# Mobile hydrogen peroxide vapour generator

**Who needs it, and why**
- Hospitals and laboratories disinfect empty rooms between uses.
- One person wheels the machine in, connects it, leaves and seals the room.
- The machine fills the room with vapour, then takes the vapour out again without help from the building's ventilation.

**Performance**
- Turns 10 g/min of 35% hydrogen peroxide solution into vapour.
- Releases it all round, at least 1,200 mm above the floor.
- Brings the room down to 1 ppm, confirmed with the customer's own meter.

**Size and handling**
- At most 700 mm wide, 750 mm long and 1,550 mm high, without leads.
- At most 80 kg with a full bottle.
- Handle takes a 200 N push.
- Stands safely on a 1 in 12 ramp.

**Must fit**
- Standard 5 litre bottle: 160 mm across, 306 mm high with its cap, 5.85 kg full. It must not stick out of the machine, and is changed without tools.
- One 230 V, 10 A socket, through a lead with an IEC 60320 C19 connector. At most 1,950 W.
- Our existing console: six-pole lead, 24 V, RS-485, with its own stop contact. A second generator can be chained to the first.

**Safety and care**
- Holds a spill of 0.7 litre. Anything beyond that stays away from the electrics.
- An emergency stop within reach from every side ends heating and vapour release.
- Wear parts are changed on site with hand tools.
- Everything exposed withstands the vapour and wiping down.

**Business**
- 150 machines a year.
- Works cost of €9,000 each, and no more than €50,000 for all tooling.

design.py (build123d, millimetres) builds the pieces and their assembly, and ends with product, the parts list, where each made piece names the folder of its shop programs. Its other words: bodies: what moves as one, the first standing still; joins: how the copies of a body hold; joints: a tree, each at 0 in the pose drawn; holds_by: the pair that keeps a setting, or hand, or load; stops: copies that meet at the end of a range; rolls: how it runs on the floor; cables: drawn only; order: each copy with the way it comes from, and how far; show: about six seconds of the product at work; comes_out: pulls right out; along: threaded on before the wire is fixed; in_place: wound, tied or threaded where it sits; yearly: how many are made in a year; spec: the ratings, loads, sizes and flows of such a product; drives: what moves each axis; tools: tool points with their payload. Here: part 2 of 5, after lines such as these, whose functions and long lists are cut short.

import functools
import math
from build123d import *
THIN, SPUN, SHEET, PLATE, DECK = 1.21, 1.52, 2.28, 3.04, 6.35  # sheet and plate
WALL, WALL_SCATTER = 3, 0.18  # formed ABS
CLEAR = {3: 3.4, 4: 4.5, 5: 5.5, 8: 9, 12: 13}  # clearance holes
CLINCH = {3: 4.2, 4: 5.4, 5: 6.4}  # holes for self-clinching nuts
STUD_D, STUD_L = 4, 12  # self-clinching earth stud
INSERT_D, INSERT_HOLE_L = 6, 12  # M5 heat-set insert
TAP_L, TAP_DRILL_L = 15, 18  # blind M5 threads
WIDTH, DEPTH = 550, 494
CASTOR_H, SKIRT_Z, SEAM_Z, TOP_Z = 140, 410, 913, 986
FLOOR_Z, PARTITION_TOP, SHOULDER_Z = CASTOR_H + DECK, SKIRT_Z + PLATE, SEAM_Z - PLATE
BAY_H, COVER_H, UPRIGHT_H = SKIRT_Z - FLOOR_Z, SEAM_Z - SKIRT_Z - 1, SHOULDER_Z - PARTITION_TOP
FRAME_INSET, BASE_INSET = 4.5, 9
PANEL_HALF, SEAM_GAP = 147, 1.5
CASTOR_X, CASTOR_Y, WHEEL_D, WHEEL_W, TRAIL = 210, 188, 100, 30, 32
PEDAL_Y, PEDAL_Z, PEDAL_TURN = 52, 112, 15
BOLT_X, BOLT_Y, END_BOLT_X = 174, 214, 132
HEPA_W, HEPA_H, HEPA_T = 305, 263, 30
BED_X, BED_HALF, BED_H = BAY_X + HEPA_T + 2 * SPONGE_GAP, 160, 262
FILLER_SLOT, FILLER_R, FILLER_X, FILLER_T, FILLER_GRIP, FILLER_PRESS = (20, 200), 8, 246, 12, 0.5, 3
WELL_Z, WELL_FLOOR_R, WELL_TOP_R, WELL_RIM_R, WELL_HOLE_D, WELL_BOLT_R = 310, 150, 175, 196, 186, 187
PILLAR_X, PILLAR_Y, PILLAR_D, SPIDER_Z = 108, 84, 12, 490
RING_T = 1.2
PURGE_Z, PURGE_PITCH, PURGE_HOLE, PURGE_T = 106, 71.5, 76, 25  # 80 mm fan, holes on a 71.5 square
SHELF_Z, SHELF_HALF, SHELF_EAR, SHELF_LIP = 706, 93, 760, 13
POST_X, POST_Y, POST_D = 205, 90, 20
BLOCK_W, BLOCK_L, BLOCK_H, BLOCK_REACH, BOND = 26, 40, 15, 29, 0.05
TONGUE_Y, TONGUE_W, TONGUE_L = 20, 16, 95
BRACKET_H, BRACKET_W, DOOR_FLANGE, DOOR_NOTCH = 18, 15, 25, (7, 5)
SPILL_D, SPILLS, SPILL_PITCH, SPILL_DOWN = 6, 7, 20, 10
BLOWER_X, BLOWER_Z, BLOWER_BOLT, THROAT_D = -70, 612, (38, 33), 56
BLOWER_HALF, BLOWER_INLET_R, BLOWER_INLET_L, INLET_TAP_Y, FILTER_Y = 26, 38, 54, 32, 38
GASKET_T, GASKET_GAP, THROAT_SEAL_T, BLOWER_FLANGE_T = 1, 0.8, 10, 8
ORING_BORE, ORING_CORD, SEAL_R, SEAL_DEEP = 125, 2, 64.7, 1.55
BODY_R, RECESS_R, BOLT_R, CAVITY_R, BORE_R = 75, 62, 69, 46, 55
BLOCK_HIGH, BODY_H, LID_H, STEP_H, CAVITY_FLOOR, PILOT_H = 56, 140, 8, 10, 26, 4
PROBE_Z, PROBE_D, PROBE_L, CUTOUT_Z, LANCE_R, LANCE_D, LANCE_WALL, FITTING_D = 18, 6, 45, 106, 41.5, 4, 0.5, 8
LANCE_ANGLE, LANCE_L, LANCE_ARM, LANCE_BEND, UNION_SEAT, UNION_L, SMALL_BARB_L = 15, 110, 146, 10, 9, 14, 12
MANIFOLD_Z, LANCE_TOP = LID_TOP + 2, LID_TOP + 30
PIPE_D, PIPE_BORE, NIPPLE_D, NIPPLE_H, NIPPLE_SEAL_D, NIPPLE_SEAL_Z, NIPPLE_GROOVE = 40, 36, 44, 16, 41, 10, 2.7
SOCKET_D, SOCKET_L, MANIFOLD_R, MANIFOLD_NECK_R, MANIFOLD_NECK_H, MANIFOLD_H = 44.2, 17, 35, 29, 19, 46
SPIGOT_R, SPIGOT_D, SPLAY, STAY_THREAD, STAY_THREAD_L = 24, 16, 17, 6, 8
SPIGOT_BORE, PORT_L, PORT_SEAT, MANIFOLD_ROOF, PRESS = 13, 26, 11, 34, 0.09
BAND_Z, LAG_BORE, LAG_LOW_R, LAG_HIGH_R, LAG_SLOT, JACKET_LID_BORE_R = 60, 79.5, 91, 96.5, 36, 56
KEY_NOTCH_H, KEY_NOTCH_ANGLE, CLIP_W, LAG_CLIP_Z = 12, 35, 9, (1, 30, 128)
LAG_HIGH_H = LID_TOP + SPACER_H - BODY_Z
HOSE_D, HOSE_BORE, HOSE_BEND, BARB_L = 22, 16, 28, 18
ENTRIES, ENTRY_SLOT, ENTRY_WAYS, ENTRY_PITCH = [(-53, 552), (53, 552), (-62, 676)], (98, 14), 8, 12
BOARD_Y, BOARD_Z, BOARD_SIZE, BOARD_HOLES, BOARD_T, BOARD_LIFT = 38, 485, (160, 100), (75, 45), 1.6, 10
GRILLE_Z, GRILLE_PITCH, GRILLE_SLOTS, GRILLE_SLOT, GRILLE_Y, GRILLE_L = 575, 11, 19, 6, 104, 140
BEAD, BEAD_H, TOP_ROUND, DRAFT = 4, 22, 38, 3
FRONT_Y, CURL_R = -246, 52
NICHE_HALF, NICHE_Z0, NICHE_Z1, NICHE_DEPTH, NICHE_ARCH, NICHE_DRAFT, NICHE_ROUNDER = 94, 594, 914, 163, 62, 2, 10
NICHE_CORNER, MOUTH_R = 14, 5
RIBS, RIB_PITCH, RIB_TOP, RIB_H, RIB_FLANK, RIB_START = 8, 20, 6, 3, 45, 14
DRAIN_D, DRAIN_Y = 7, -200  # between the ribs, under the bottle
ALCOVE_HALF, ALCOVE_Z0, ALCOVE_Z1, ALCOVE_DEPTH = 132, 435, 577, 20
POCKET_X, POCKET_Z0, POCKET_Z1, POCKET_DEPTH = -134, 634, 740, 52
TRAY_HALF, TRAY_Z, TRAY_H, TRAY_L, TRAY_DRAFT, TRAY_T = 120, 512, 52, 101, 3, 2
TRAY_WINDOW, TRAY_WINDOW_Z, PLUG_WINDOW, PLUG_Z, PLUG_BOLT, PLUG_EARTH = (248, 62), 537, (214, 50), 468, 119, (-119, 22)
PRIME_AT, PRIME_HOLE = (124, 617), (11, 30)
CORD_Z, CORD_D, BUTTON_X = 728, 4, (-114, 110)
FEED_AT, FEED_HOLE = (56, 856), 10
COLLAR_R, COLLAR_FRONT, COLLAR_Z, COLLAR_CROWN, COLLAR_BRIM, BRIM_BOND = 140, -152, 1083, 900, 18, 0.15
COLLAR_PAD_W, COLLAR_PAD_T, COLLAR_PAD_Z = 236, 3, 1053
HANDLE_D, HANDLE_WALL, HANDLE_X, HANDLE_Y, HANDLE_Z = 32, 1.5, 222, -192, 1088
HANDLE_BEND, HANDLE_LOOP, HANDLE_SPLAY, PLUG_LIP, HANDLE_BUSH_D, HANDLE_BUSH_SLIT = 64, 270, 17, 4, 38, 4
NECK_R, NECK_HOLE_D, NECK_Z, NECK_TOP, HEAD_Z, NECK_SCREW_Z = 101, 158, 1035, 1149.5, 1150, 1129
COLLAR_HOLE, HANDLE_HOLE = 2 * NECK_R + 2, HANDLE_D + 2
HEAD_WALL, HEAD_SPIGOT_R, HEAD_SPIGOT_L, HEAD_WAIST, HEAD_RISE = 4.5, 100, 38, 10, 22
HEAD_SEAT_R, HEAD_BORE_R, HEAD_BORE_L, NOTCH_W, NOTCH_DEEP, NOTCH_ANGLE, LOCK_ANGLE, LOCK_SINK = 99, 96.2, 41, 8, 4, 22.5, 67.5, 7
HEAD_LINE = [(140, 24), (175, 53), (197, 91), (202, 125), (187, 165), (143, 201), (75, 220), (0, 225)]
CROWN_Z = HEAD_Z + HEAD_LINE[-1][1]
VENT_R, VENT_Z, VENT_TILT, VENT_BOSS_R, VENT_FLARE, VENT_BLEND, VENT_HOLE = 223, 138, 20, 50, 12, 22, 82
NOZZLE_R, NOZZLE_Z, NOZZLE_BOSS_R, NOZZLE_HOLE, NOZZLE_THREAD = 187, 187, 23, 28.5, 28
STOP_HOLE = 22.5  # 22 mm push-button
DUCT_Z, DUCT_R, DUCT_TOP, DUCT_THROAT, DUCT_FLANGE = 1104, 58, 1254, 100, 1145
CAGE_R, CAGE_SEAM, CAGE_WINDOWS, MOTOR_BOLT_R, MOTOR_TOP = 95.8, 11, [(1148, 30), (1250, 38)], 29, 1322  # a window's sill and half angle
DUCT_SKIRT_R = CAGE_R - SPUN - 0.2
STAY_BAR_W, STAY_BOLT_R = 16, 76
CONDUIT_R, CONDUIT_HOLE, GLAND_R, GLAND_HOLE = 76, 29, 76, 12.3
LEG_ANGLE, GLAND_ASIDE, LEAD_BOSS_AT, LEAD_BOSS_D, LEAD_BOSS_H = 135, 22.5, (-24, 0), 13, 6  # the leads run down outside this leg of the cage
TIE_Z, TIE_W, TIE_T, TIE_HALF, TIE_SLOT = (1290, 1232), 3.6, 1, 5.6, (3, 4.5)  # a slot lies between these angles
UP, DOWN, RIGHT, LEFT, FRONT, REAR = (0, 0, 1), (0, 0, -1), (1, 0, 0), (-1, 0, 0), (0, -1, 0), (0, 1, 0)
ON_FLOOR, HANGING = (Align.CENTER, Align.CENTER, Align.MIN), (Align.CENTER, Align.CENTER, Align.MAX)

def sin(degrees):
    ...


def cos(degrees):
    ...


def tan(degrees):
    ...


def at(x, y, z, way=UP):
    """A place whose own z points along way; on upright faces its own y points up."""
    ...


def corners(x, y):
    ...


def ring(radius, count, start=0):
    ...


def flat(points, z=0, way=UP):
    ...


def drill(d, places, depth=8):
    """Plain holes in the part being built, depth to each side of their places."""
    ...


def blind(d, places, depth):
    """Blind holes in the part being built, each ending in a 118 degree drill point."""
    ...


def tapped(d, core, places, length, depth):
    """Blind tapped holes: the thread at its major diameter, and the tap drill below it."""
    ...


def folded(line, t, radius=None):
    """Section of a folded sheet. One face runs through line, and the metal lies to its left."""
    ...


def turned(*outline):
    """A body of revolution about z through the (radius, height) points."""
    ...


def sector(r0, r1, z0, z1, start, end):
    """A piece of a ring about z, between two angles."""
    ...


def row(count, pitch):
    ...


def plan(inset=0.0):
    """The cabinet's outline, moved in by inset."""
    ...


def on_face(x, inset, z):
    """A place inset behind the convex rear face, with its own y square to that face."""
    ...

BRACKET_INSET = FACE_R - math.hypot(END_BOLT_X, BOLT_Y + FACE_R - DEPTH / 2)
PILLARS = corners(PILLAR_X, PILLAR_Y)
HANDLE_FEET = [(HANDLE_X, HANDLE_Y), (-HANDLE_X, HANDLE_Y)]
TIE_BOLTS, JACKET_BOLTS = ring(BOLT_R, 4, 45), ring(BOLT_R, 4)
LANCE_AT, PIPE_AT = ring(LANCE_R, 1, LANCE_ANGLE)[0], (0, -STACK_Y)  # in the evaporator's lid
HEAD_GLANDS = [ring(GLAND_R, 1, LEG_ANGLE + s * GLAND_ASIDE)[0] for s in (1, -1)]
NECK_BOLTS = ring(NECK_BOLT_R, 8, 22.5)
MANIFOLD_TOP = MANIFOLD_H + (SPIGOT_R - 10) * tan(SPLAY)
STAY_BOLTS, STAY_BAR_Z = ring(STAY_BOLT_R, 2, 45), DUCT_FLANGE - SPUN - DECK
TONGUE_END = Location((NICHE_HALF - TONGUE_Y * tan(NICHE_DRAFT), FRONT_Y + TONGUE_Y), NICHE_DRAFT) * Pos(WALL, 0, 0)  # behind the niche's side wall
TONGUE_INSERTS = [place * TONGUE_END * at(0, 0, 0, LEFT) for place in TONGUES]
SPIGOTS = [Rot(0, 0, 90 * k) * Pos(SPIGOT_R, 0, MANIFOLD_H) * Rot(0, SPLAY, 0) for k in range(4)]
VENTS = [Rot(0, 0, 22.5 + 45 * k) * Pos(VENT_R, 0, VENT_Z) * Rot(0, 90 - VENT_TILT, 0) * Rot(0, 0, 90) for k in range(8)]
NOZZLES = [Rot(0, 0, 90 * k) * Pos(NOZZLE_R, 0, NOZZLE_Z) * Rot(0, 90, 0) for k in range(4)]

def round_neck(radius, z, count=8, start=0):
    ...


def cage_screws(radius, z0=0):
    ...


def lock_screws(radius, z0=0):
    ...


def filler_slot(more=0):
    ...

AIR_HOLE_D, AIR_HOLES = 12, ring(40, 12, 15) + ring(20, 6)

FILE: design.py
WALL_HOLE_D, WALL_HOLES = 11, ring(BORE_R, 12, 15)
RECESS = [(RECESS_R, STEP_H), (RECESS_R, SEAL_DEEP), (SEAL_R, SEAL_DEEP), (SEAL_R, 0), (BODY_R - 0.5, 0), (BODY_R, 0.5)]  # its step squeezes an O-ring by 22%


def make_heater_block():
    """Air from the blower warms in its eighteen bores; a raised pilot disc centres the evaporator on it."""
    pilot = RECESS_R - 0.1
    with BuildPart() as block:
        add(turned((0, STEP_H), *RECESS, (BODY_R, BLOCK_HIGH - 0.5), (BODY_R - 0.5, BLOCK_HIGH),
                   (pilot, BLOCK_HIGH), (pilot, BLOCK_HIGH + PILOT_H - 0.5), (pilot - 0.5, BLOCK_HIGH + PILOT_H), (0, BLOCK_HIGH + PILOT_H)))
        drill(AIR_HOLE_D, flat(AIR_HOLES), 2 * BLOCK_HIGH)
        drill(CLEAR[5], flat(TIE_BOLTS), 2 * BLOCK_HIGH)
    return block.part


def make_evaporator_body():
    """Hot air rises in the wall's bores and falls over the cavity's floor, where the liquid flashes off."""
    with BuildPart() as body:
        add(turned((0, STEP_H), *RECESS, *[(r, BODY_H - z) for r, z in RECESS[::-1]], (CAVITY_R, BODY_H - STEP_H), (CAVITY_R, CAVITY_FLOOR), (0, CAVITY_FLOOR)))
        drill(WALL_HOLE_D, flat(WALL_HOLES), BODY_H)
        tapped(5, 4.2, flat(TIE_BOLTS, 0, DOWN) + flat(TIE_BOLTS + JACKET_BOLTS, BODY_H), TAP_L, TAP_DRILL_L)
        tapped(PROBE_D, 5, [at(0, BODY_R, PROBE_Z, REAR)], 10, PROBE_L)
        tapped(4, 3.3, [at(0, BODY_R, CUTOUT_Z, REAR)], 8, 11)
    return body.part


def make_evaporator_lid():
    """The dip pipe's bore lies off its middle, on the neck's axis."""
    pilot = RECESS_R - 0.1
    with BuildPart() as lid:
        add(turned((0, -PILOT_H), (pilot - 0.5, -PILOT_H), (pilot, 0.5 - PILOT_H), (pilot, 0), (BODY_R - 0.5, 0), (BODY_R, 0.5), (BODY_R, LID_H - 0.5), (BODY_R - 0.5, LID_H), (0, LID_H)))
        drill(PIPE_D, flat([PIPE_AT]), 2 * LID_H)
        drill(CLEAR[5], flat(TIE_BOLTS + JACKET_BOLTS), 2 * LID_H)
        drill(FITTING_D, flat([LANCE_AT]), 2 * LID_H)
    return lid.part


def make_dip_pipe():
    """Takes the vapour from just above the hot floor. It is pressed into the lid down to its nipple, which the manifold slides on; the origin is on the lid."""
    seat, bore, nipple, root = (PIPE_D + PRESS) / 2, PIPE_BORE / 2, NIPPLE_D / 2, NIPPLE_SEAL_D / 2
    pipe, foot, under = PIPE_D / 2 - 0.2, CAVITY_FLOOR + 14 - BODY_H - LID_H, -LID_H - PILOT_H
    low, high = NIPPLE_SEAL_Z - NIPPLE_GROOVE / 2, NIPPLE_SEAL_Z + NIPPLE_GROOVE / 2
    return turned((bore, foot), (pipe, foot), (pipe, under - 1), (seat, under), (seat, 0), (nipple, 0), (nipple, low), (root, low), (root, high), (nipple, high),
                  (nipple, NIPPLE_H - 3), (nipple - 2, NIPPLE_H), (bore, NIPPLE_H))


def make_manifold():
    """Hangs from the head with its four conduits, and slides over the dip pipe's O-ring as the head is lowered; its neck clears the lance's fitting."""
    bore, socket, rim = PIPE_BORE / 2, SOCKET_D / 2, MANIFOLD_H + (SPIGOT_R - MANIFOLD_R) * tan(SPLAY)
    with BuildPart() as manifold:
        add(turned((socket + 1.5, 0), (MANIFOLD_NECK_R - 0.5, 0), (MANIFOLD_NECK_R, 0.5), (MANIFOLD_NECK_R, MANIFOLD_NECK_H), (MANIFOLD_R, MANIFOLD_NECK_H + 2), (MANIFOLD_R, rim),
                   (10, MANIFOLD_TOP), (0, MANIFOLD_TOP), (0, MANIFOLD_ROOF), (bore, MANIFOLD_ROOF), (bore, SOCKET_L), (socket, SOCKET_L), (socket, 3)))
        blind(SPIGOT_BORE, SPIGOTS, PORT_L)
        blind(SPIGOT_D, SPIGOTS, PORT_SEAT)
        tapped(STAY_THREAD, 5, [at(0, 0, MANIFOLD_TOP)], STAY_THREAD_L + 2, STAY_THREAD_L + 4)
    return manifold.part


STAY_L, STAY_RELIEF = STAY_BAR_Z - MANIFOLD_Z - MANIFOLD_TOP, 2


def make_manifold_stay():
    """Screws into the manifold, M6, and hangs it from the stay bar; the origin is on its shoulder."""
    r, thread, root = PILLAR_D / 2, STAY_THREAD / 2, STAY_THREAD / 2 - 0.7
    with BuildPart() as stay:
        add(turned((0, -STAY_THREAD_L), (root, -STAY_THREAD_L), (thread, 0.7 - STAY_THREAD_L), (thread, -STAY_RELIEF), (root, -STAY_RELIEF), (root, 0), (r, 0),
                   (r, STAY_L - 0.5), (r - 0.5, STAY_L), (0, STAY_L)))
        tapped(5, 4.2, [at(0, 0, STAY_L)], TAP_L, TAP_DRILL_L)
    return stay.part


def make_stay_bar():
    with BuildPart() as bar:
        with BuildSketch():
            SlotCenterPoint((0, 0), STAY_BOLTS[0], STAY_BAR_W)
        extrude(amount=DECK)
        drill(CLEAR[4], flat(STAY_BOLTS))
        drill(CLEAR[5], [at(0, 0, 0)])
    return bar.part


def make_spigot():
    seat, barb, bore = SPIGOT_D / 2 - 0.04, HOSE_BORE / 2 + 0.4, SPIGOT_BORE / 2
    return turned((bore, -9), (seat - 0.4, -9), (seat, -8), (seat, 0), (10, 0), (10, 3), (barb, 3), (barb, BARB_L), (barb - 1, BARB_L + 3), (bore, BARB_L + 3))


def make_drip_lance():
    """Its arm reaches back to the pump's pan, so that no joint lies over the heaters; the origin is where arm and leg cross."""
    with BuildLine() as path:
        FilletPolyline((0, 0, -LANCE_L), (0, 0, 0), (LANCE_ARM, 0, 0), radius=LANCE_BEND)
    return tube(path.wire(), LANCE_D, LANCE_D - 2 * LANCE_WALL)


def make_throat_seal():
    """Squeezed by a fifth between shelf and base plate; the blower's nuts centre it."""
    r = math.hypot(*BLOWER_BOLT) - 4.2
    with BuildPart() as seal:
        with BuildSketch():
            Circle(r)
            Circle(r - 6, mode=Mode.SUBTRACT)
        extrude(amount=THROAT_SEAL_T)
    return seal.part


def make_blower_gasket():
    with BuildPart() as gasket:
        with BuildSketch():
            RectangleRounded(2 * BLOWER_BOLT[0] + 14, 2 * BLOWER_BOLT[1] + 14, 6)
            Circle(THROAT_D / 2, mode=Mode.SUBTRACT)
        extrude(amount=GASKET_T)
        drill(CLEAR[4], flat(corners(*BLOWER_BOLT)))
    return gasket.part


def half_shell(bore_r, outer_r, high, screw_z):
    """Half of a ring that is open at the rear, where the heaters' terminals and the probe come out.

    A notch lets a key reach the band's screw; the left half is the same piece upside down."""
    gap = math.degrees(math.asin(LAG_SLOT / 2 / LAG_BORE))
    with BuildPart() as shell:
        add(sector(bore_r, outer_r, 0, high, -89.7, 90 - gap))
        for z in {screw_z, high - screw_z}:
            add(sector(bore_r - 1, outer_r + 1, z - KEY_NOTCH_H / 2, z + KEY_NOTCH_H / 2, 90 - KEY_NOTCH_ANGLE, 90), mode=Mode.SUBTRACT)
    return shell.part


def make_heater_jacket():
    return half_shell(LAG_LOW_R, LAG_LOW_R + THIN, BLOCK_HIGH, BLOCK_HIGH / 2)


def make_evaporator_jacket():
    return half_shell(LAG_HIGH_R, LAG_HIGH_R + THIN, LAG_HIGH_H, BAND_Z)


def make_jacket_lid():
    """One of two halves, which pass the neck; then the evaporator's lid lifts out the same way, and its floor can be cleaned."""
    with BuildPart() as lid:
        with BuildSketch():
            Circle(LAG_HIGH_R + THIN)
            Circle(JACKET_LID_BORE_R, mode=Mode.SUBTRACT)
            split(bisect_by=Plane.YZ.rotated((0, 0, 45)).offset(0.5))
        extrude(amount=THIN)
        drill(CLEAR[5], flat(JACKET_BOLTS[:2]))
    return lid.part


STEM_LIP, STEM_FLANGE_R, STEM_RELIEF, STEM_THREAD_L = 3, 16, 3, HEAD_WALL + 15
NOZZLE_D, NOZZLE_L, NOZZLE_BORE, NOZZLE_THREAD_L, NOZZLE_DEEP = 34, 24, 13, 17, 21
LINER_GAP = 1  # between the liner's flange and the stem, so that the nozzle clamps even the thinnest moulded wall
LINER_R, LINER_FLANGE_R, LINER_FLANGE_T = HOSE_BORE / 2 + 0.6, 12.5, NOZZLE_DEEP + HEAD_WALL - STEM_THREAD_L - LINER_GAP


def make_nozzle_stem():
    """A sleeve round the conduit's end, which passes the head's wall from inside; M28 x 1.5. The origin is on the wall's inner face."""
    thread, bore = NOZZLE_THREAD / 2, HOSE_D / 2
    return turned((bore + 1, -STEM_LIP), (STEM_FLANGE_R, -STEM_LIP), (STEM_FLANGE_R, 0), (thread - 1.1, 0), (thread - 1.1, STEM_RELIEF), (thread, STEM_RELIEF), (thread, STEM_THREAD_L - 1),
                  (thread - 1, STEM_THREAD_L), (bore, STEM_THREAD_L), (bore, 1 - STEM_LIP))


def make_nozzle_liner():
    """Goes into the conduit from outside the head, and clamps it against the stem by a fifth of its wall. The origin is under its flange."""
    bore = NOZZLE_BORE / 2
    return turned((bore, -BARB_L), (LINER_R - 1.2, -BARB_L), (LINER_R, 4 - BARB_L), (LINER_R, 0), (LINER_FLANGE_R, 0), (LINER_FLANGE_R, LINER_FLANGE_T), (bore, LINER_FLANGE_T))


def make_nozzle():
    """Screws onto its stem, M28 x 1.5: it presses the liner in and clamps the head's wall."""
    r, thread, bore = NOZZLE_D / 2, NOZZLE_THREAD / 2, NOZZLE_BORE / 2
    return turned((thread, 0), (r - 0.5, 0), (r, 0.5), (r, NOZZLE_L - 4), (r - 3, NOZZLE_L), (bore, NOZZLE_L), (bore, NOZZLE_DEEP), (thread - 0.75, NOZZLE_DEEP),
                  (thread - 0.75, NOZZLE_THREAD_L), (thread, NOZZLE_THREAD_L))


# ---- Covers and handle ----


def make_side_cover():
    with BuildPart() as cover:
        with BuildSketch():
            add(plan())
            add(plan(WALL), mode=Mode.SUBTRACT)
            split(bisect_by=Plane.YZ.offset(PANEL_HALF + SEAM_GAP))
        extrude(amount=COVER_H)
        with BuildSketch(Plane.YZ.offset(WIDTH / 2)):
            with Locations((0, GRILLE_Z - SKIRT_Z)):
                with GridLocations(2 * GRILLE_Y, GRILLE_PITCH, 2, GRILLE_SLOTS):
                    SlotOverall(GRILLE_L, GRILLE_SLOT)
        extrude(amount=-20, mode=Mode.SUBTRACT)
    return cover.part


DOOR_SCREWS = [on_face(s * END_BOLT_X, BRACKET_INSET, z) * at(0, BRACKET_INSET, 0, REAR) for z in (PARTITION_TOP + BRACKET_H, SHOULDER_Z - BRACKET_H) for s in (1, -1)]
DOOR_TIPS_Y = on_face(PANEL_HALF, 0, 0).position.Y - DOOR_FLANGE


def door_section(under=0):
    """The rear door's solid section, under its skin by so much."""
    with BuildSketch() as section:
        add(plan(under))
        with Locations((0, DOOR_TIPS_Y - under)):
            Rectangle(2 * (PANEL_HALF - under), DEPTH, align=(Align.CENTER, Align.MIN), mode=Mode.INTERSECT)
        fillet(section.vertices().group_by(Axis.Y)[-1], 2 * WALL - under)
    return section.sketch


def make_rear_door():
    """Service door between the side covers. Its long edges are turned in, so that 30 N moves them 3 mm, and the flanges still fill the seams."""
    with BuildPart() as door:
        with BuildSketch():
            add(door_section())
            add(door_section(WALL), mode=Mode.SUBTRACT)
        extrude(amount=COVER_H)
        with Locations(*[(s * PANEL_HALF, 0, z) for s in (1, -1) for z in (0, COVER_H)]):
            Box(2 * DOOR_NOTCH[0], DEPTH, 2 * DOOR_NOTCH[1], mode=Mode.SUBTRACT)
        drill(CLEAR[5] + 0.5, [Pos(0, 0, -SKIRT_Z) * place for place in DOOR_SCREWS])
    return door.part


def top_form(under=0.0, drop=0.0):
    """The top cover's solid shape, under its skin by so much and drawn out downward by drop: a bead, and a rounded crown on it."""
    with BuildPart() as form:
        extrude(Pos(0, 0, -drop) * plan(under - BEAD - drop * tan(DRAFT)), amount=BEAD_H + drop - under, taper=DRAFT)
        fillet(form.edges().group_by(Axis.Z)[-1], 9 - under)
        with BuildPart() as crown:
            extrude(plan(under + 1), amount=TOP_Z - SEAM_Z - under, taper=DRAFT)
            fillet(crown.edges().group_by(Axis.Z)[-1], TOP_ROUND - under)
    return form.part


def top_opening():
    """The horseshoe's gap, for the collar and the front panel."""
    r, half, reach = COLLAR_R + 2, PANEL_HALF + SEAM_GAP, -DEPTH / 2 - 25
    with BuildSketch() as opening:
        with BuildLine():
            side = [(r, 0), (r, COLLAR_FRONT + 32), (half, COLLAR_FRONT), (half, reach)]
            Polyline(*side, *[(-x, y) for x, y in side[::-1]])
            ThreePointArc((-r, 0), (0, r), (r, 0))
        make_face()
    return opening.sketch


def make_top_cover():
    with BuildPart() as cover:
        add(top_form())
        add(top_form(WALL, 2), mode=Mode.SUBTRACT)
        extrude(top_opening(), amount=100, both=True, mode=Mode.SUBTRACT)
        drill(HANDLE_HOLE, flat(HANDLE_FEET, TOP_Z - SEAM_Z), 20)
    return cover.part


def collar_form(under=0.0, margin=COLLAR_BRIM, base=10):
    """The collar's solid shape on a slab, with a flat pad on its front; the origin is on the top of its brim."""
    r, y = COLLAR_R - under, COLLAR_FRONT + COLLAR_PAD_T + under
    with BuildPart() as form:
        with BuildSketch(Plane.XY.offset(-under)) as foot:
            with BuildLine():
                Polyline((-r, 0), (-r, y), (r, y), (r, 0))
                ThreePointArc((r, 0), (0, r), (-r, 0))
            make_face()
            fillet(foot.vertices().group_by(Axis.Y)[0], 26 - under)
        extrude(amount=120, taper=DRAFT)
        with Locations((0, 0, COLLAR_Z - TOP_Z + WALL - COLLAR_CROWN)):
            Sphere(COLLAR_CROWN - under, rotation=(0, 90, 0), mode=Mode.INTERSECT)
        fillet([edge for edge in form.edges() if edge.bounding_box().min.Z > 20], 16 - under)
        with Locations((0, (COLLAR_R + COLLAR_FRONT) / 2, -under)):
            Box(2 * (COLLAR_R + margin), COLLAR_R - COLLAR_FRONT + 2 * margin, base, align=HANGING)
        fillet(form.faces().filter_by(Plane.XY).sort_by(Axis.Z)[-1].inner_wires()[0].edges(), 2 + under)
        with BuildPart() as pad:
            with BuildSketch(Plane.XY.offset(-under)):
                with Locations((0, COLLAR_FRONT + under)):
                    RectangleRounded(COLLAR_PAD_W - 2 * under, 60, 12 - under, align=(Align.CENTER, Align.MIN))
            extrude(amount=COLLAR_PAD_Z - TOP_Z + WALL, taper=DRAFT)
            fillet(pad.edges().group_by(Axis.Z)[-1], 4 - under)
    return form.part


def make_collar():
    with BuildPart() as collar:
        add(collar_form())
        add(collar_form(WALL, COLLAR_BRIM + 5), mode=Mode.SUBTRACT)
        split(bisect_by=Plane.XZ.offset(1.5 - COLLAR_FRONT), keep=Keep.BOTTOM)
        drill(COLLAR_HOLE, [at(0, 0, COLLAR_Z - TOP_Z)], 30)
    return collar.part


def niche(x0, x1, z0, z1, top_r, low_r, depth, grow, rounder=0):
    """A pocket in the front face, with a level floor and leaning sides and roof, grown all round by grow. Its lower corners get rounder toward the back, where the sheet is drawn thinnest."""
    with BuildPart() as pocket:
        for y, corner in ((-10, low_r), (depth + grow, low_r + rounder)):
            left, right, floor, roof = x0 - grow + y * tan(NICHE_DRAFT), x1 + grow - y * tan(NICHE_DRAFT), z0 - grow - SKIRT_Z, z1 + grow - SKIRT_Z - y * tan(DRAFT)
            with BuildSketch(Plane.XZ.offset(-y)) as section:
                Polygon((left, floor), (right, floor), (right, roof), (left, roof), align=None)
                fillet(section.vertices().group_by(Axis.Y)[-1], top_r + grow)
                fillet(section.vertices().group_by(Axis.Y)[0], corner + grow)
        loft(ruled=True)
        fillet(pocket.edges().group_by(Axis.Y)[-1], min(corner, top_r) - 2 + grow)
    return pocket.part


TAIL_Y = COLLAR_FRONT - 2 - FRONT_Y


def front_form(under=0.0, more=0.0):
    """The front panel's solid shape; the origin is in the middle of its lower edge."""
    back, top = NICHE_DEPTH + 12 + more, lambda y: TOP_Z - SKIRT_Z - under + (y - TAIL_Y) * tan(DRAFT)
    with BuildPart() as form:
        with BuildSketch(Plane.YZ) as side:
            Polygon((under, -more), (back, -more), (back, top(back)), (under, top(under)), align=None)
            fillet(side.vertices().group_by(Axis.X)[0].sort_by(Axis.Y)[-1], CURL_R - under)
        extrude(amount=PANEL_HALF + more, both=True)
        add(niche(-NICHE_HALF, NICHE_HALF, NICHE_Z0, NICHE_Z1, NICHE_ARCH, NICHE_CORNER, NICHE_DEPTH, under, NICHE_ROUNDER), mode=Mode.SUBTRACT)
        add(niche(POCKET_X, -60, POCKET_Z0, POCKET_Z1, 8, 8, POCKET_DEPTH, under), mode=Mode.SUBTRACT)
        ridge = [edge for edge in form.edges(Select.NEW) if (edge @ 0.5).Y > under + 1]
        fillet(ridge, 5.5 - under)
        add(niche(-ALCOVE_HALF, ALCOVE_HALF, ALCOVE_Z0, ALCOVE_Z1, 8, 8, ALCOVE_DEPTH, under), mode=Mode.SUBTRACT)
        fillet([edge for rim in form.faces().sort_by(Axis.Y)[0].inner_wires() for edge in rim.edges()], MOUTH_R - under)
        crest = RIB_TOP / 2 - under * tan(45 - RIB_FLANK / 2)
        root = crest + (RIB_H + 1) * tan(RIB_FLANK)
        with BuildPart(mode=Mode.PRIVATE) as rib:
            with BuildSketch(Plane.XY.offset(-1)):
                SlotCenterPoint((0, (RIB_START + NICHE_DEPTH) / 2 + 2), (0, RIB_START), 2 * root)
            extrude(amount=RIB_H + 1, taper=RIB_FLANK)
            fillet(rib.edges().group_by(Axis.Z)[-1], 6.5 - under)
        with Locations(*[(x, 0, NICHE_Z0 - SKIRT_Z - under) for x in row(RIBS, RIB_PITCH)]):
            add(rib.part)
    return form.part


FRONT_WINDOWS = {"drip tray": ((0, TRAY_WINDOW_Z), TRAY_WINDOW, 3.5, ALCOVE_DEPTH), "connectors": ((0, PLUG_Z), PLUG_WINDOW, 5, ALCOVE_DEPTH),
                 "priming switch": (PRIME_AT, PRIME_HOLE, 1.7, 0)}  # middle, size, corner, depth behind the face


def front_window(name):
    """Its y is the height above the panel's lower edge."""
    (x, z), size, r, _ = FRONT_WINDOWS[name]
    with BuildSketch() as window:
        with Locations((x, z - SKIRT_Z)):
            RectangleRounded(*size, r)
    return window.sketch


FRONT_HOLES = [(CLEAR[4], at(s * PLUG_BOLT, ALCOVE_DEPTH, PLUG_Z - SKIRT_Z, FRONT)) for s in (1, -1)]
FRONT_HOLES += [(CLEAR[4], at(x, y, CORD_Z - SKIRT_Z, FRONT)) for x, y in zip(BUTTON_X, (POCKET_DEPTH, 0))]
FRONT_HOLES += [(FEED_HOLE, at(FEED_AT[0], NICHE_DEPTH, FEED_AT[1] - SKIRT_Z, FRONT))]
FRONT_HOLES += [(DRAIN_D, at(x, DRAIN_Y - FRONT_Y, NICHE_Z0 - WALL - SKIRT_Z, DOWN)) for x in row(RIBS - 1, RIB_PITCH)]
FRONT_HOLES += [(CLEAR[5], Pos(0, -FRONT_Y, -SKIRT_Z) * place * Rot(180, 0, 0)) for place in TONGUE_INSERTS]


def make_front_panel():
    with BuildPart() as panel:
        add(front_form())
        add(front_form(WALL, 5), mode=Mode.SUBTRACT)
        with Locations((0, TAIL_Y, TOP_Z - SKIRT_Z)):
            Box(WIDTH, DEPTH, 40, align=(Align.CENTER, Align.MIN, Align.CENTER), mode=Mode.SUBTRACT)
        for name, (*_, depth) in FRONT_WINDOWS.items():
            extrude(Plane.XZ.offset(-depth) * front_window(name), amount=WALL + 1, both=True, mode=Mode.SUBTRACT)
        for d, place in FRONT_HOLES:
            drill(d, [place], WALL + 1)
    return panel.part


def tray_form(under=0.0, more=0.0):
    """The origin is in the middle of the tray's underside."""
    with BuildPart() as form:
        with BuildSketch(Plane.XY.offset(TRAY_H + more)):
            grow = more * tan(TRAY_DRAFT) - under
            RectangleRounded(2 * (TRAY_HALF + grow), TRAY_L + 2 * grow, 9 + grow)
        extrude(amount=under - TRAY_H - more, taper=TRAY_DRAFT)
        fillet(form.edges().group_by(Axis.Z)[0], 5 - under)
    return form.part


TRAY_KNOB = Pos(20, -TRAY_L / 2 + (TRAY_H - 13) * tan(TRAY_DRAFT), 13) * Rot(90 + TRAY_DRAFT, 0, 0)
SPILL_HOLES = [Pos(x, TRAY_L / 2 - SPILL_DOWN * tan(TRAY_DRAFT), TRAY_H - SPILL_DOWN) * Rot(-90 - TRAY_DRAFT, 0, 0) for x in row(SPILLS, SPILL_PITCH)]


def make_drip_tray():
    """Past 0.8 litres it overflows through the holes in its rear wall"""
    with BuildPart() as tray:
        add(tray_form())
        add(tray_form(TRAY_T, 2), mode=Mode.SUBTRACT)
        drill(4, [TRAY_KNOB], TRAY_T + 1)
        drill(SPILL_D, SPILL_HOLES, TRAY_T + 1)
    return tray.part


def make_cover_block():
    """Cemented inside a cover, with the frame as its jig."""
    with BuildPart() as block:
        with BuildSketch():
            with Locations((0, BLOCK_REACH)):
                Rectangle(BLOCK_W, BLOCK_L, align=(Align.CENTER, Align.MAX))
            fillet(vertices().group_by(Axis.Y)[0], 10)
        extrude(amount=BLOCK_H)
        drill(CLEAR[5], [at(0, 0, 0)], BLOCK_H)
    return block.part


def make_cover_tongue():
    """Cemented inside a side cover's front edge."""
    half, step = TONGUE_W / 2, PANEL_HALF - NICHE_HALF + 4
    with BuildPart() as tongue:
        with BuildSketch():
            add(plan(WALL + BOND))
            with Locations(TONGUE_END):
                Polygon((0, -half), (step - 8, -half), (step + 14, -half - 22), (TONGUE_L, -half - 22), (TONGUE_L, half), (0, half), align=None, mode=Mode.INTERSECT)
        extrude(amount=BLOCK_H / 2, both=True)
        blind(INSERT_D, [TONGUE_END * at(0, 0, 0, LEFT)], INSERT_HOLE_L)
    return tongue.part


def make_cover_post():
    """Cemented under the top cover"""
    with BuildPart() as post:
        Cylinder(POST_D / 2, TOP_Z - SEAM_Z - WALL - BOND, align=ON_FLOOR)
        chamfer(post.edges().sort_by(Axis.Z)[0], 0.5)
        blind(INSERT_D, [at(0, 0, 0, DOWN)], INSERT_HOLE_L)
    return post.part


HANDLE_LEG = HANDLE_Z - PARTITION_TOP - PLUG_LIP
LOOP_Y = HANDLE_Y + (HANDLE_LOOP - HANDLE_X * cos(HANDLE_SPLAY)) / sin(HANDLE_SPLAY)
LOOP_END = (HANDLE_LOOP * cos(HANDLE_SPLAY), LOOP_Y - HANDLE_LOOP * sin(HANDLE_SPLAY))


def make_handle():
    """One tube: up from the partition, round the back of the neck, and down again."""
    with BuildPart() as handle:
        with BuildLine() as path:
            for s in (1, -1):
                FilletPolyline((s * HANDLE_X, HANDLE_Y, 0), (s * HANDLE_X, HANDLE_Y, HANDLE_LEG), (s * LOOP_END[0], LOOP_END[1], HANDLE_LEG), radius=HANDLE_BEND)
            ThreePointArc((*LOOP_END, HANDLE_LEG), (0, LOOP_Y + HANDLE_LOOP, HANDLE_LEG), (-LOOP_END[0], LOOP_END[1], HANDLE_LEG))
        with BuildSketch():
            with Locations(HANDLE_FEET[0]):
                Circle(HANDLE_D / 2)
                Circle(HANDLE_D / 2 - HANDLE_WALL, mode=Mode.SUBTRACT)
        sweep(path=path.wire())
    return handle.part


def make_handle_plug():
    """Welded into the handle's foot."""
    r, seat = HANDLE_D / 2, HANDLE_D / 2 - HANDLE_WALL - 0.15
    return turned((4, 0), (r - 0.5, 0), (r, 0.5), (r, PLUG_LIP), (seat, PLUG_LIP), (seat, 15), (seat - 1, 16), (4, 16))


def make_handle_bush():
    """Steadies a leg of the handle. It is slit, so that a thumb snaps it into the shoulder plate."""
    bore, seat, barb, catch = HANDLE_D / 2 + 0.3, HANDLE_BUSH_D / 2 - 0.1, HANDLE_BUSH_D / 2 + 0.4, -PLATE - 0.3
    with BuildPart() as bush:
        add(turned((bore, -8), (seat - 0.4, -8), (barb, catch - 1), (barb, catch), (seat, catch), (seat, 0), (seat + 3, 0), (seat + 3, 4), (bore + 1, 4), (bore, 3)))
        with Locations((0, seat)):
            Box(HANDLE_BUSH_SLIT, 10, 20, mode=Mode.SUBTRACT)
    return bush.part

# ---- Neck and head ----


def make_neck():
    with BuildPart() as neck:
        with BuildSketch(Plane.XZ):
            add(folded([(NECK_HOLE_D / 2, 0), (NECK_R, 0), (NECK_R, NECK_TOP - NECK_Z)], SPUN, 3.5))
        revolve(axis=Axis.Z)
        drill(CLEAR[5], flat(NECK_BOLTS), 3)
        drill(CLEAR[4], round_neck(NECK_R, NECK_SCREW_Z - NECK_Z), 4)
    return neck.part


@functools.cache
def head_form(under=0.0, foot=-HEAD_SPIGOT_L):
    """The head's solid shape, under its skin by so much: a bowl and dome with eight blended vent bosses and four nozzle bosses."""
    with BuildPart() as form:
        with BuildSketch(Plane.XZ.rotated((0, 0, 45))):
            with BuildLine():
                waist_z = -HEAD_WAIST * sin(18)
                start = (HEAD_SPIGOT_R + HEAD_WAIST * (1 - sin(HEAD_RISE)), waist_z + HEAD_WAIST * cos(HEAD_RISE))
                line = Spline(start, *HEAD_LINE, tangents=[(cos(HEAD_RISE), sin(HEAD_RISE)), (-1, 0)], mode=Mode.PRIVATE)
                skin = Spline(*[line @ (k / 24) + (line % (k / 24)).rotate(Axis.Z, 90) * under for k in range(25)], tangents=[line % 0, line % 1])
                RadiusArc((HEAD_SPIGOT_R - under, waist_z), skin @ 0, HEAD_WAIST + under)
                Polyline((HEAD_SPIGOT_R - under, waist_z), (HEAD_SPIGOT_R - under, foot), (0, foot), skin @ 1)
            make_face()
        revolve(axis=Axis.Z)
        with BuildPart(mode=Mode.PRIVATE) as boss:
            face_r = VENT_BOSS_R + under * (tan(VENT_FLARE) - 1 / cos(VENT_FLARE))
            Cone(face_r + 100 * tan(VENT_FLARE), face_r, 100, align=HANGING)
            fillet(boss.edges().sort_by(Axis.Z)[-1], 6 - under)
        with Locations(*[place * Pos(0, 0, -under) * Rot(0, 0, 30) for place in VENTS]):
            add(boss.part)
        fillet(form.edges(Select.NEW).filter_by(GeomType.BSPLINE), VENT_BLEND + under)
        with BuildPart(mode=Mode.PRIVATE) as boss:
            Cylinder(NOZZLE_BOSS_R - under, 100, align=HANGING)
            fillet(boss.edges().sort_by(Axis.Z)[-1], 6 - under)
        with Locations(*[place * Pos(0, 0, -under) * Rot(0, 0, 90) for place in NOZZLES]):
            add(boss.part)
        if under:
            fillet(form.edges(Select.NEW).filter_by(GeomType.BSPLINE), under)
    return form.part


def make_head():
    """Its spigot is cut inside and out: a seat with a shoulder for the neck, a bore for the fan's cage, and four notches that stop and clock the cage."""
    with BuildPart() as head:
        add(head_form())
        add(head_form(HEAD_WALL, -HEAD_SPIGOT_L - 10), mode=Mode.SUBTRACT)
        with BuildSketch(Plane.XY.offset(NECK_TOP - HEAD_Z)):
            Circle(HEAD_SPIGOT_R + 5)
            Circle(HEAD_SEAT_R, mode=Mode.SUBTRACT)
        extrude(amount=-HEAD_SPIGOT_L, mode=Mode.SUBTRACT)
        with Locations((0, 0, -HEAD_SPIGOT_L)):
            Cylinder(HEAD_BORE_R, HEAD_BORE_L, align=ON_FLOOR, mode=Mode.SUBTRACT)
            with PolarLocations(HEAD_SEAT_R, 4, NOTCH_ANGLE):
                Box(10, NOTCH_W, NOTCH_DEEP, align=ON_FLOOR, mode=Mode.SUBTRACT)
        drill(VENT_HOLE, VENTS, 7)
        drill(NOZZLE_HOLE, NOZZLES, 6)
        drill(STOP_HOLE, [at(0, 0, CROWN_Z - HEAD_Z)])
        drill(CLEAR[4], round_neck(HEAD_SEAT_R, NECK_SCREW_Z - HEAD_Z), 6)
        with Locations(*lock_screws(HEAD_SEAT_R, HEAD_Z)):
            CounterSinkHole(CLEAR[3] / 2, LOCK_SINK / 2, 6, 90)
    return head.part


BEZEL_R, BEZEL_T, SLEEVE_L, LOUVRE_PITCH, LOUVRE_L = 46, 2.4, 24, 11, 12
VENT_BORE_R, VENT_DRAFT, LATCH_L, CATCH_Z = VENT_HOLE / 2 - 2.85, 0.8, 15, -HEAD_WALL - 0.2
LATCH_W, LATCH_SLIT = 8, 1.2  # a latch and its slits lie between the two middle louvres, which join the sleeve over their whole depth
CATCH_REACH, CATCH_STEP = 0.4, 0.7


def make_vent_insert():
    """A louvred eye; two latches snap behind the head's wall, on two square steps that take a wall of up to 5.4. The origin is on the boss's face."""
    r, bore, catch = VENT_HOLE / 2 - 0.25, VENT_BORE_R, CATCH_Z
    first, second = VENT_HOLE / 2 + CATCH_REACH, VENT_HOLE / 2 + 2 * CATCH_REACH
    with BuildPart() as vent:
        with BuildSketch(Plane.XZ) as section:
            Polygon((bore + 0.3, BEZEL_T), (bore, 0), (bore + SLEEVE_L * tan(VENT_DRAFT), -SLEEVE_L), (r - SLEEVE_L * tan(VENT_DRAFT), -SLEEVE_L), (r, 0), (BEZEL_R, 0), (BEZEL_R - 0.3, BEZEL_T), align=None)
            fillet(section.vertices().group_by(Axis.Y)[-1].sort_by(Axis.X)[-1], 1.8)
        revolve(axis=Axis.Z)
        with BuildPart(mode=Mode.PRIVATE) as louvres:
            for plane, count in ((Plane.YZ, 6), (Plane.XZ, 1)):
                with BuildSketch(plane):
                    with Locations(*[((k - (count - 1) / 2) * LOUVRE_PITCH, 0) for k in range(count)]):
                        Polygon((-1, 0), (-0.75, -LOUVRE_L), (0.75, -LOUVRE_L), (1, 0), align=None)
                extrude(amount=r, both=True)
            Cylinder(r - 1.2, 2 * SLEEVE_L, mode=Mode.INTERSECT)
        add(louvres.part)
        for plane in (Plane.XZ, Plane.XZ.rotated((0, 0, 180))):
            with BuildSketch(plane):
                Polygon((r - 1.2, catch), (r - 1.2, catch - 7), (r - 0.7, catch - 7), (second, catch - CATCH_STEP - 0.6), (second, catch - CATCH_STEP),
                        (first, catch - CATCH_STEP), (first, catch), align=None)
            extrude(amount=LATCH_W / 2 - LATCH_SLIT - 0.2, both=True)
        with BuildSketch(Plane.YZ):
            with Locations((0, catch + 2)):
                Rectangle(LATCH_W, LATCH_L + 2, align=(Align.CENTER, Align.MAX))
            with Locations((0, catch)):
                Rectangle(LATCH_W - 2 * LATCH_SLIT, LATCH_L + 2, align=(Align.CENTER, Align.MAX), mode=Mode.SUBTRACT)
        slits = extrude(amount=BEZEL_R, both=True, mode=Mode.PRIVATE)
        add(slits - Solid.make_cylinder(bore - 0.5, 40, Plane.XY.offset(-30)), mode=Mode.SUBTRACT)
    return vent.part


def make_head_duct():
    """Parts the head fan's suction from its pressure side"""
    flange, top = DUCT_FLANGE - DUCT_Z, DUCT_TOP - DUCT_Z
    with BuildPart() as duct:
        with BuildSketch(Plane.XZ):
            add(folded([(DUCT_SKIRT_R, 0), (DUCT_SKIRT_R, flange), (DUCT_R, flange), (DUCT_R, top), (DUCT_THROAT / 2, top)], SPUN, 3.1))
        revolve(axis=Axis.Z)
        drill(CONDUIT_HOLE, flat(ring(CONDUIT_R, 4), flange), 3)
        drill(GLAND_HOLE, flat(HEAD_GLANDS, flange), 3)
        drill(CLINCH[4], flat(STAY_BOLTS, flange), 3)
        drill(CLINCH[4], round_neck(DUCT_SKIRT_R, NECK_SCREW_Z - DUCT_Z) + cage_screws(DUCT_SKIRT_R, DUCT_Z), 4)
        drill(CLINCH[3], lock_screws(DUCT_SKIRT_R, DUCT_Z), 4)
    return duct.part


def make_fan_cage():
    """A rolled band round the duct's skirt, with four wide legs that carry the head fan. Its lowest mode is over 80 Hz, and the fan turns at 47.

    One leg stands between the impeller and the leads, and has slots for their ties."""
    high = MOTOR_TOP + PLATE - DUCT_Z
    with BuildPart() as cage:
        add(sector(CAGE_R - SPUN, CAGE_R, 0, high, CAGE_SEAM + 0.1, CAGE_SEAM + 359.9))
        for sill, half in CAGE_WINDOWS:
            with PolarLocations(0, 4):
                add(sector(CAGE_R - 5, CAGE_R + 5, sill - DUCT_Z, high, -half, half), mode=Mode.SUBTRACT)
        for z in TIE_Z:
            for start, end in (TIE_SLOT, (-TIE_SLOT[1], -TIE_SLOT[0])):
                add(sector(CAGE_R - 5, CAGE_R + 5, z - DUCT_Z - TIE_W / 2 - 0.5, z - DUCT_Z + TIE_W / 2 + 0.5, LEG_ANGLE + start, LEG_ANGLE + end), mode=Mode.SUBTRACT)
        drill(CLEAR[4], round_neck(CAGE_R, NECK_SCREW_Z - DUCT_Z) + cage_screws(CAGE_R, DUCT_Z), 4)
        drill(CLEAR[3], lock_screws(CAGE_R, DUCT_Z), 4)
    return cage.part


def make_motor_plate():
    """Welded between the tips of the cage's legs."""
    r = CAGE_R - SPUN
    side = 2 * r * cos(CAGE_WINDOWS[-1][1])
    with BuildPart() as plate:
        with BuildSketch():
            Circle(r)
            Rectangle(side, side, mode=Mode.INTERSECT)
        extrude(amount=PLATE)
        drill(CLEAR[4], flat(ring(MOTOR_BOLT_R, 4, 45)))
        drill(LEAD_BOSS_D + 1, flat([LEAD_BOSS_AT]))
    return plate.part


def make_control_board():
    with BuildPart() as board:
        with BuildSketch():
            RectangleRounded(*BOARD_SIZE, 3)
        extrude(amount=BOARD_T)
        drill(3.2, flat(corners(*BOARD_HOLES)))
    return board.part


# ---- Standard parts ----

CAP_HEAD = {4: (7, 3), 5: (8.5, 4), 8: (13, 6)}  # ISO 4762: head, key
BUTTON_HEAD = {4: (7.6, 2.2, 2.5), 5: (9.5, 2.75, 3)}  # ISO 7380: head, height, key
PAN_HEAD = {3: (5.6, 2.4)}  # ISO 7045: head, height
SUNK_HEAD = {3: (6.72, 1.86, 2)}  # ISO 10642: head, height, key


def make_cap_screw(d, length):
    head, key = CAP_HEAD[d]
    with BuildPart() as screw:
        Cylinder(head / 2, d, align=ON_FLOOR)
        Cylinder(d / 2, length, align=HANGING)
        with BuildSketch(Plane.XY.offset(d)):
            RegularPolygon(key / 2, 6, major_radius=False)
        extrude(amount=-d / 2, mode=Mode.SUBTRACT)
    return screw.part


def make_button_screw(d, length):
    head, high, key = BUTTON_HEAD[d]
    with BuildPart() as screw:
        add(turned((0, -length), (d / 2, -length), (d / 2, 0), (head / 2, 0), (head / 2, 0.15 * high), (0.42 * head, 0.5 * high), (0.22 * head, high), (0, high)))
        with BuildSketch(Plane.XY.offset(high)):
            RegularPolygon(key / 2, 6, major_radius=False)
        extrude(amount=-0.6 * high, mode=Mode.SUBTRACT)
    return screw.part


def make_pan_screw(d, length):
    head, high = PAN_HEAD[d]
    with BuildPart() as screw:
        add(turned((0, -length), (0.3 * d, -length), (d / 2, 0.3 * d - length), (d / 2, 0), (head / 2, 0), (head / 2, 0.5 * high), (0.32 * head, high), (0, high)))
        with Locations(Pos(0, 0, high), Pos(0, 0, high) * Rot(0, 0, 90)):
            Box(0.5 * head, 0.8, high, mode=Mode.SUBTRACT)
    return screw.part


def make_hex_bolt(d, length, flats, high):
    with BuildPart() as bolt:
        with BuildSketch():
            RegularPolygon(flats / 2, 6, major_radius=False)
        extrude(amount=high)
        Cylinder(d / 2, length, align=HANGING)
    return bolt.part


def make_sunk_screw(d, length):
    head, high, key = SUNK_HEAD[d]
    with BuildPart() as screw:
        add(turned((0, -length), (d / 2, -length), (d / 2, -high), (head / 2, 0), (0, 0)))
        with BuildSketch():
            RegularPolygon(key / 2, 6, major_radius=False)
        extrude(amount=-0.6 * high, mode=Mode.SUBTRACT)
    return screw.part


def make_stud():
    return turned((0, 0), (STUD_D / 2, 0), (STUD_D / 2, STUD_L), (0, STUD_L))


def make_o_ring(bore):
    with BuildPart() as seal:
        Torus((bore + ORING_CORD) / 2, ORING_CORD / 2)
    return seal.part


def make_nut(d, flats, high):
    with BuildPart() as nut:
        with BuildSketch():
            RegularPolygon(flats / 2, 6, major_radius=False)
            Circle(d / 2, mode=Mode.SUBTRACT)
        extrude(amount=high)
    return nut.part


def make_ring(bore, outside, high, z=0):
    """Washer, spacer, standoff, insert or clip."""
    return turned((bore / 2, z), (outside / 2, z), (outside / 2, z + high), (bore / 2, z + high))


def make_clinch_nut(d):
    shank, (body, high) = CLINCH[d] / 2, {3: (6.3, 1.5), 4: (7.9, 2), 5: (8.7, 2)}[d]
    return turned((d / 2, -0.9), (shank, -0.9), (shank, 0), (body / 2, 0), (body / 2, high), (d / 2, high))


def make_worm_clip(d, wide):
    """Worm-drive clip round a diameter d, with its screw on the x side."""
    with BuildPart() as clip:
        add(make_ring(d, d + 1.4, wide))
        with Locations(at(d / 2 + 3.9, 0, wide / 2, REAR)):
            Cylinder(3.5, 14)
    return clip.part


def barb():
    """A nipple for a hose of 3.2 bore, with a ridge that its clip closes behind. It stands on z = 0, and its passage is drilled with the part that it stands on."""
    return turned((0, -1), (1.75, -1), (1.75, SMALL_BARB_L - 5), (2, SMALL_BARB_L - 5), (2, SMALL_BARB_L - 0.5), (1.6, SMALL_BARB_L), (0, SMALL_BARB_L))


def barbs(places, depth=2):
    """Barbs on the part being built, bored to depth under their feet."""
    with Locations(*places):
        add(barb())
    with Locations(*[place * Pos(0, 0, -depth) for place in places]):
        Cylinder(1.2, SMALL_BARB_L + depth, align=ON_FLOOR, mode=Mode.SUBTRACT)


def make_cable_entry():
    """Split, so that leads go in with their plugs on. Its membranes close on the leads and shut unused ways; they are drawn open"""
    long, wide = ENTRY_SLOT
    with BuildPart() as entry:
        for z, high, lip in ((0, 3, 3), (-SHEET, SHEET, 0), (-SHEET - 2, 2, 1.5)):
            with BuildSketch(Plane.XY.offset(z)):
                SlotOverall(long + 2 * lip, wide + 2 * lip)
            extrude(amount=high)
        drill(6.4, flat([(x, 0) for x in row(ENTRY_WAYS, ENTRY_PITCH)]))
    return entry.part


def make_grommet(hole, bore, grip):
    r, lip = hole / 2, hole / 2 + 2
    return turned((bore / 2, -grip - 2), (r, -grip - 2), (r + 1.2, -grip), (r, -grip), (r, 0), (lip, 0), (lip - 1, 2), (bore / 2, 2))


def make_lead_tie():
    """Round the leads and through two slots of the cage's leg."""
    inside, outside = math.sqrt((CAGE_R - SPUN) ** 2 - TIE_HALF ** 2), CAGE_R + 6.5
    with BuildPart() as tie:
        with BuildSketch():
            with Locations(((inside + outside) / 2, 0)):
                RectangleRounded(outside - inside + 2 * TIE_T, 2 * (TIE_HALF + TIE_T), 2 * TIE_T)
                RectangleRounded(outside - inside, 2 * TIE_HALF, TIE_T, mode=Mode.SUBTRACT)
            with Locations((outside + TIE_T / 2, 0)):
                Rectangle(4, 5, align=(Align.MIN, Align.CENTER))
        extrude(amount=TIE_W / 2, both=True)
    return tie.part


def make_gland():
    with BuildPart() as gland:
        add(turned((0, -8), (6, -8), (6, 5.5), (8.4, 5.5), (8.4, 16), (6, 22), (0, 22)))
        add(make_nut(12, 15, 3.5))
        Hole(3)
    return gland.part


# ---- Bought units ----


def make_castor_stem():
    """Swivel race with an M12 stem; the castor's origin is on the floor under it."""
    return turned((0, 112), (6, 112), (6, 128), (28, 128), (28, 134), (22, CASTOR_H), (6, CASTOR_H), (6, CASTOR_H + 26), (0, CASTOR_H + 26))


def make_castor_fork():
    axle = (0, TRAIL, WHEEL_D / 2)
    with BuildPart() as fork:
        for z, y, half_x, half_y in ((127.9, 0, 35, 35), (112, 5, 36, 41), (80, 19, 30, 35), (38, TRAIL, 22, 14)):
            with BuildSketch(Plane.XY.offset(z)):
                with Locations((0, y)):
                    Ellipse(half_x, half_y)
        loft()
        with Locations((0, PEDAL_Y - 10, PEDAL_Z)):
            Box(WHEEL_W + 12, 34, 14)
        with Locations((0, PEDAL_Y + 12, PEDAL_Z - 10)):
            Box(WHEEL_W + 1, 38, 40, mode=Mode.SUBTRACT)
        with Locations(at(*axle, RIGHT)):
            Cylinder(WHEEL_D / 2 + 3, WHEEL_W + 1, mode=Mode.SUBTRACT)
            Cylinder(4, WHEEL_W + 22)
        drill(6.1, [at(0, PEDAL_Y, PEDAL_Z, RIGHT)], 30)
        drill(12.1, [at(0, 0, 128)], 16.1)
    return fork.part


def make_castor_wheel():
    with BuildPart() as wheel:
        Cylinder(WHEEL_D / 2, WHEEL_W)
        fillet(wheel.edges().filter_by(GeomType.CIRCLE), 9)
        with Locations(*[at(0, 0, s * WHEEL_W / 2) for s in (1, -1)]):
            Torus(25, 9, mode=Mode.SUBTRACT)
        Hole(4.05)
    return wheel.part


def make_castor_pedal():
    """Trodden down by PEDAL_TURN, its shoe meets the tread; the origin is on its pivot."""
    touch = Vector(0, TRAIL - PEDAL_Y + (WHEEL_D / 2 + 4) * sin(42), WHEEL_D / 2 - PEDAL_Z + (WHEEL_D / 2 + 4) * cos(42))
    shoe = touch.rotate(Axis.X, PEDAL_TURN)
    with BuildPart() as pedal:
        with BuildSketch(Plane.YZ):
            Circle(5)
            Polygon((0, 0), (shoe.Y - 3, 0), (shoe.Y - 3, shoe.Z), (shoe.Y + 3, shoe.Z), (shoe.Y + 3, 0), (46, 2), (46, 6), (0, 4), align=None)
            with Locations((shoe.Y, shoe.Z)):
                Circle(4)
        extrude(amount=WHEEL_W / 2, both=True)
        Cylinder(3, WHEEL_W + 12, rotation=(0, 90, 0))
    return pedal.part


def make_hepa_filter():
    """Pleated pack in a frame; z is its thickness."""
    with BuildPart() as hepa:
        Box(HEPA_W, HEPA_H, HEPA_T, align=ON_FLOOR)
        Box(HEPA_W - 24, HEPA_H - 24, HEPA_T, align=ON_FLOOR, mode=Mode.SUBTRACT)
        with BuildSketch(Plane.XZ):
            pleats = [((k / 24 - 0.5) * (HEPA_W - 22), 5 if k % 2 else HEPA_T - 10) for k in range(25)]
            Polygon(*pleats, *[(x, z + 5) for x, z in pleats[::-1]], align=None)
        extrude(amount=HEPA_H / 2 - 11, both=True)
    return hepa.part


def make_carbon_charge():
    with BuildPart() as charge:
        with BuildSketch(Plane.XY.offset(THIN + 0.1)):
            add(plan(BASE_INSET + THIN + 0.4))
            with Locations((BED_X + THIN + 0.1, 0)):
                Rectangle(60, 2 * (BED_HALF - THIN - 0.1), align=(Align.MIN, Align.CENTER), mode=Mode.INTERSECT)
        extrude(amount=BED_H - 2 * THIN - 0.2)
        chamfer(charge.faces().sort_by(Axis.X)[0].edges(), 1.5)
        extrude(Pos(FILLER_X, 0, BAY_H - FILLER_T + FILLER_PRESS) * filler_slot(FILLER_GRIP), amount=FILLER_T, mode=Mode.SUBTRACT)
    return charge.part


SAMPLE_THREAD_L = 14


def make_sample_inlet():
    """Bulkhead barb, M8, with a porous cap; the origin is on its shoulder, and the barb points along z."""
    with BuildPart() as inlet:
        add(turned((0, -12), (4, -12), (6, -4), (4, -4), (4, SAMPLE_THREAD_L), (0, SAMPLE_THREAD_L)))
        with Locations((0, 0, -4)):
            add(make_nut(8, 13, 4))
        barbs([at(0, 0, SAMPLE_THREAD_L)], SAMPLE_THREAD_L + 12)
    return inlet.part


def make_plenum_tap():
    """Hose barb, M5; the origin is on its shoulder."""
    with BuildPart() as tap:
        add(make_nut(4, 8, 5))
        add(turned((0, -5), (2.5, -5), (2.5, 5), (0, 5)))
        barbs([at(0, 0, 5)], 10)
    return tap.part


def make_fan_stator(flange_d, flange_h, core_d, core_h, bolt_r, d):
    """External-rotor motor's fixed part, hanging from its mounting face."""
    with BuildPart() as stator:
        Cylinder(flange_d / 2, flange_h, align=HANGING)
        chamfer(stator.edges().sort_by(Axis.Z)[0], flange_h / 4)
        Cylinder(core_d / 2, flange_h + core_h, align=HANGING)
        drill(8.1, [at(0, 0, -flange_h - core_h)], core_h)
        drill(d, flat(ring(bolt_r, 4, 45)), 2 * d)
    return stator.part


def make_fan_rotor(outer_d, eye_d, high, core_d, core_h, lift):
    """Rotor bell, shaft and backward-curved impeller; the origin is at the bell's mouth, and the back plate lies lift below it."""
    r, eye, bell = outer_d / 2, eye_d / 2, core_d / 2 + 0.5
    with BuildPart() as rotor:
        add(turned((0, -core_h - 4), (bell + 2, -core_h - 4), (bell + 6, -core_h), (bell + 6, -lift - 2), (r, -lift - 2), (r, -lift), (bell + 6, -lift), (bell + 6, 0), (bell, 0),
                   (bell, -core_h), (4, -core_h), (4, -1), (0, -1)))
        floor = -lift - high
        with BuildSketch(Plane.XY.offset(floor + 10)):
            for k in range(7):
                with BuildLine():
                    faces = [[ring(radius, 1, 360 * k / 7 + turn + lead)[0] for radius, turn in ((eye + 3, 0), ((eye + r) / 2 + 1, 24), (r - 1, 40))] for lead in (0, 2)]
                    for face in faces:
                        ThreePointArc(*face)
                    for end in (0, 2):
                        Line(faces[0][end], faces[1][end])
                make_face()
        extrude(amount=high - 11)
        add(turned((eye, floor), (eye + 2, floor), (eye + 6, floor + 9), (r, floor + 9), (r, floor + 11), (eye + 4, floor + 11), (eye, floor + 4)))
    return rotor.part


AERATION_MOTOR, AERATION_ROTOR = (150, 48, 84, 44, 50, 5), (250, 168, 82, 84, 43.2, 11)
HEAD_MOTOR, HEAD_ROTOR = (76, 9, 56, 32, MOTOR_BOLT_R, 4), (175, 122, 61, 56, 31.2, 1)


def make_head_motor():
    """Its leads leave by a boss on the mounting face, which grips them."""
    with BuildPart() as motor:
        add(make_fan_stator(*HEAD_MOTOR))
        with Locations(LEAD_BOSS_AT):
            Cylinder(LEAD_BOSS_D / 2, LEAD_BOSS_H, align=ON_FLOOR)
    return motor.part


def make_inlet_ring():
    with BuildPart() as inlet:
        with BuildSketch(Plane.XZ):
            add(folded([(80, 42), (80, 0), (WELL_FLOOR_R - 5, 0)], RING_T, 18))
        revolve(axis=Axis.Z)
        drill(CLEAR[5], flat(PILLARS), 3)
    return inlet.part


def make_purge_frame():
    """The air leaves past the struts, at z = 0."""
    with BuildPart() as frame:
        with BuildSketch():
            RectangleRounded(80, 80, 4)
            Circle(PURGE_HOLE / 2 + 0.5, mode=Mode.SUBTRACT)
        extrude(amount=PURGE_T)
        with BuildSketch():
            Circle(16)
            for turn in (45, -45):
                Rectangle(80, 3, rotation=turn)
        extrude(amount=3)
        Cylinder(11, 16, align=ON_FLOOR)
        drill(3.1, [at(0, 0, 16)], 12)
        drill(CLEAR[4], flat(corners(PURGE_PITCH / 2, PURGE_PITCH / 2)), PURGE_T)
    return frame.part


def make_purge_rotor():
    with BuildPart() as rotor:
        add(turned((0, 4.2), (1.5, 4.2), (1.5, 16.2), (11.5, 16.2), (11.5, 4), (16, 4), (16, 23), (0, 23)))
        with Locations(*[Rot(0, 0, 360 * k / 7) * Pos(25.5, 0, 13.5) * Rot(40, 0, 0) for k in range(7)]):
            Box(22, 18, 1.2)
    return rotor.part


BLOWER_RISE = SHELF_Z - GASKET_GAP - BLOWER_Z
BLOWER_TAPS = [at(100, 50, 0, RIGHT), at(BLOWER_INLET_R, 0, -INLET_TAP_Y, RIGHT)]


def scroll(inset):
    with BuildSketch() as outline:
        with BuildLine():
            tongue = ring(72 - inset, 1, 53 - 1.6 * inset)[0]
            RadiusArc((0, 72 - inset), tongue, 72 - inset)
            CenterArc((0, -8), 80 - inset, 90, 90)
            CenterArc((10, -8), 90 - inset, 180, 180)
            Polyline((100 - inset, -8), (100 - inset, BLOWER_RISE + inset), (tongue[0], BLOWER_RISE + inset), tongue)
        make_face()
    return outline.sketch


def make_blower_housing():
    """Scroll, outlet flange, inlet spigot with a shoulder, a tap on each, and motor; the origin is on the wheel's axis, with the motor toward +z."""
    with BuildPart() as housing:
        extrude(scroll(0), amount=BLOWER_HALF, both=True)
        with Locations((-BLOWER_X, BLOWER_RISE - BLOWER_FLANGE_T / 2, 0)):
            Box(2 * BLOWER_BOLT[0] + 14, BLOWER_FLANGE_T, 2 * BLOWER_BOLT[1] + 14)
        Cylinder(40, 78, align=ON_FLOOR)
        Cylinder(BLOWER_INLET_R, BLOWER_INLET_L, align=HANGING)
        add(make_ring(2 * BLOWER_INLET_R, 2 * BLOWER_INLET_R + 10, 2, -FILTER_Y))
        barbs(BLOWER_TAPS, 4)
        extrude(scroll(2.5), amount=BLOWER_HALF - 2.5, both=True, mode=Mode.SUBTRACT)
        Cylinder(BLOWER_INLET_R - 3, BLOWER_INLET_L, align=HANGING, mode=Mode.SUBTRACT)
        drill(8.1, [at(0, 0, 24)], 40)
        drill(CLEAR[4], [at(x - BLOWER_X, BLOWER_RISE, z, REAR) for x, z in corners(*BLOWER_BOLT)], BLOWER_FLANGE_T)
    return housing.part


def make_blower_wheel():
    with BuildPart() as wheel:
        add(turned((0, 12), (10, 12), (14, 19), (64, 19), (64, 21), (8, 21), (8, 23.3), (4, 23.3), (4, 63.8), (0, 63.8)))
        add(make_ring(74, 128, 2, -21))
        with Locations(*[Rot(0, 0, 30 * k) * Pos(50, 0, 0) * Rot(0, 0, 35) for k in range(12)]):
            Box(26, 1.5, 40)
    return wheel.part


def make_inlet_filter():
    """Round HEPA cartridge whose rubber neck grips the blower's spigot."""
    bore = BLOWER_INLET_R - PRESS / 2
    return turned((bore, 0), (43, 0), (43, 12), (62, 12), (62, 60), (0, 60), (0, 56), (bore, 56))


LUG_X = 11
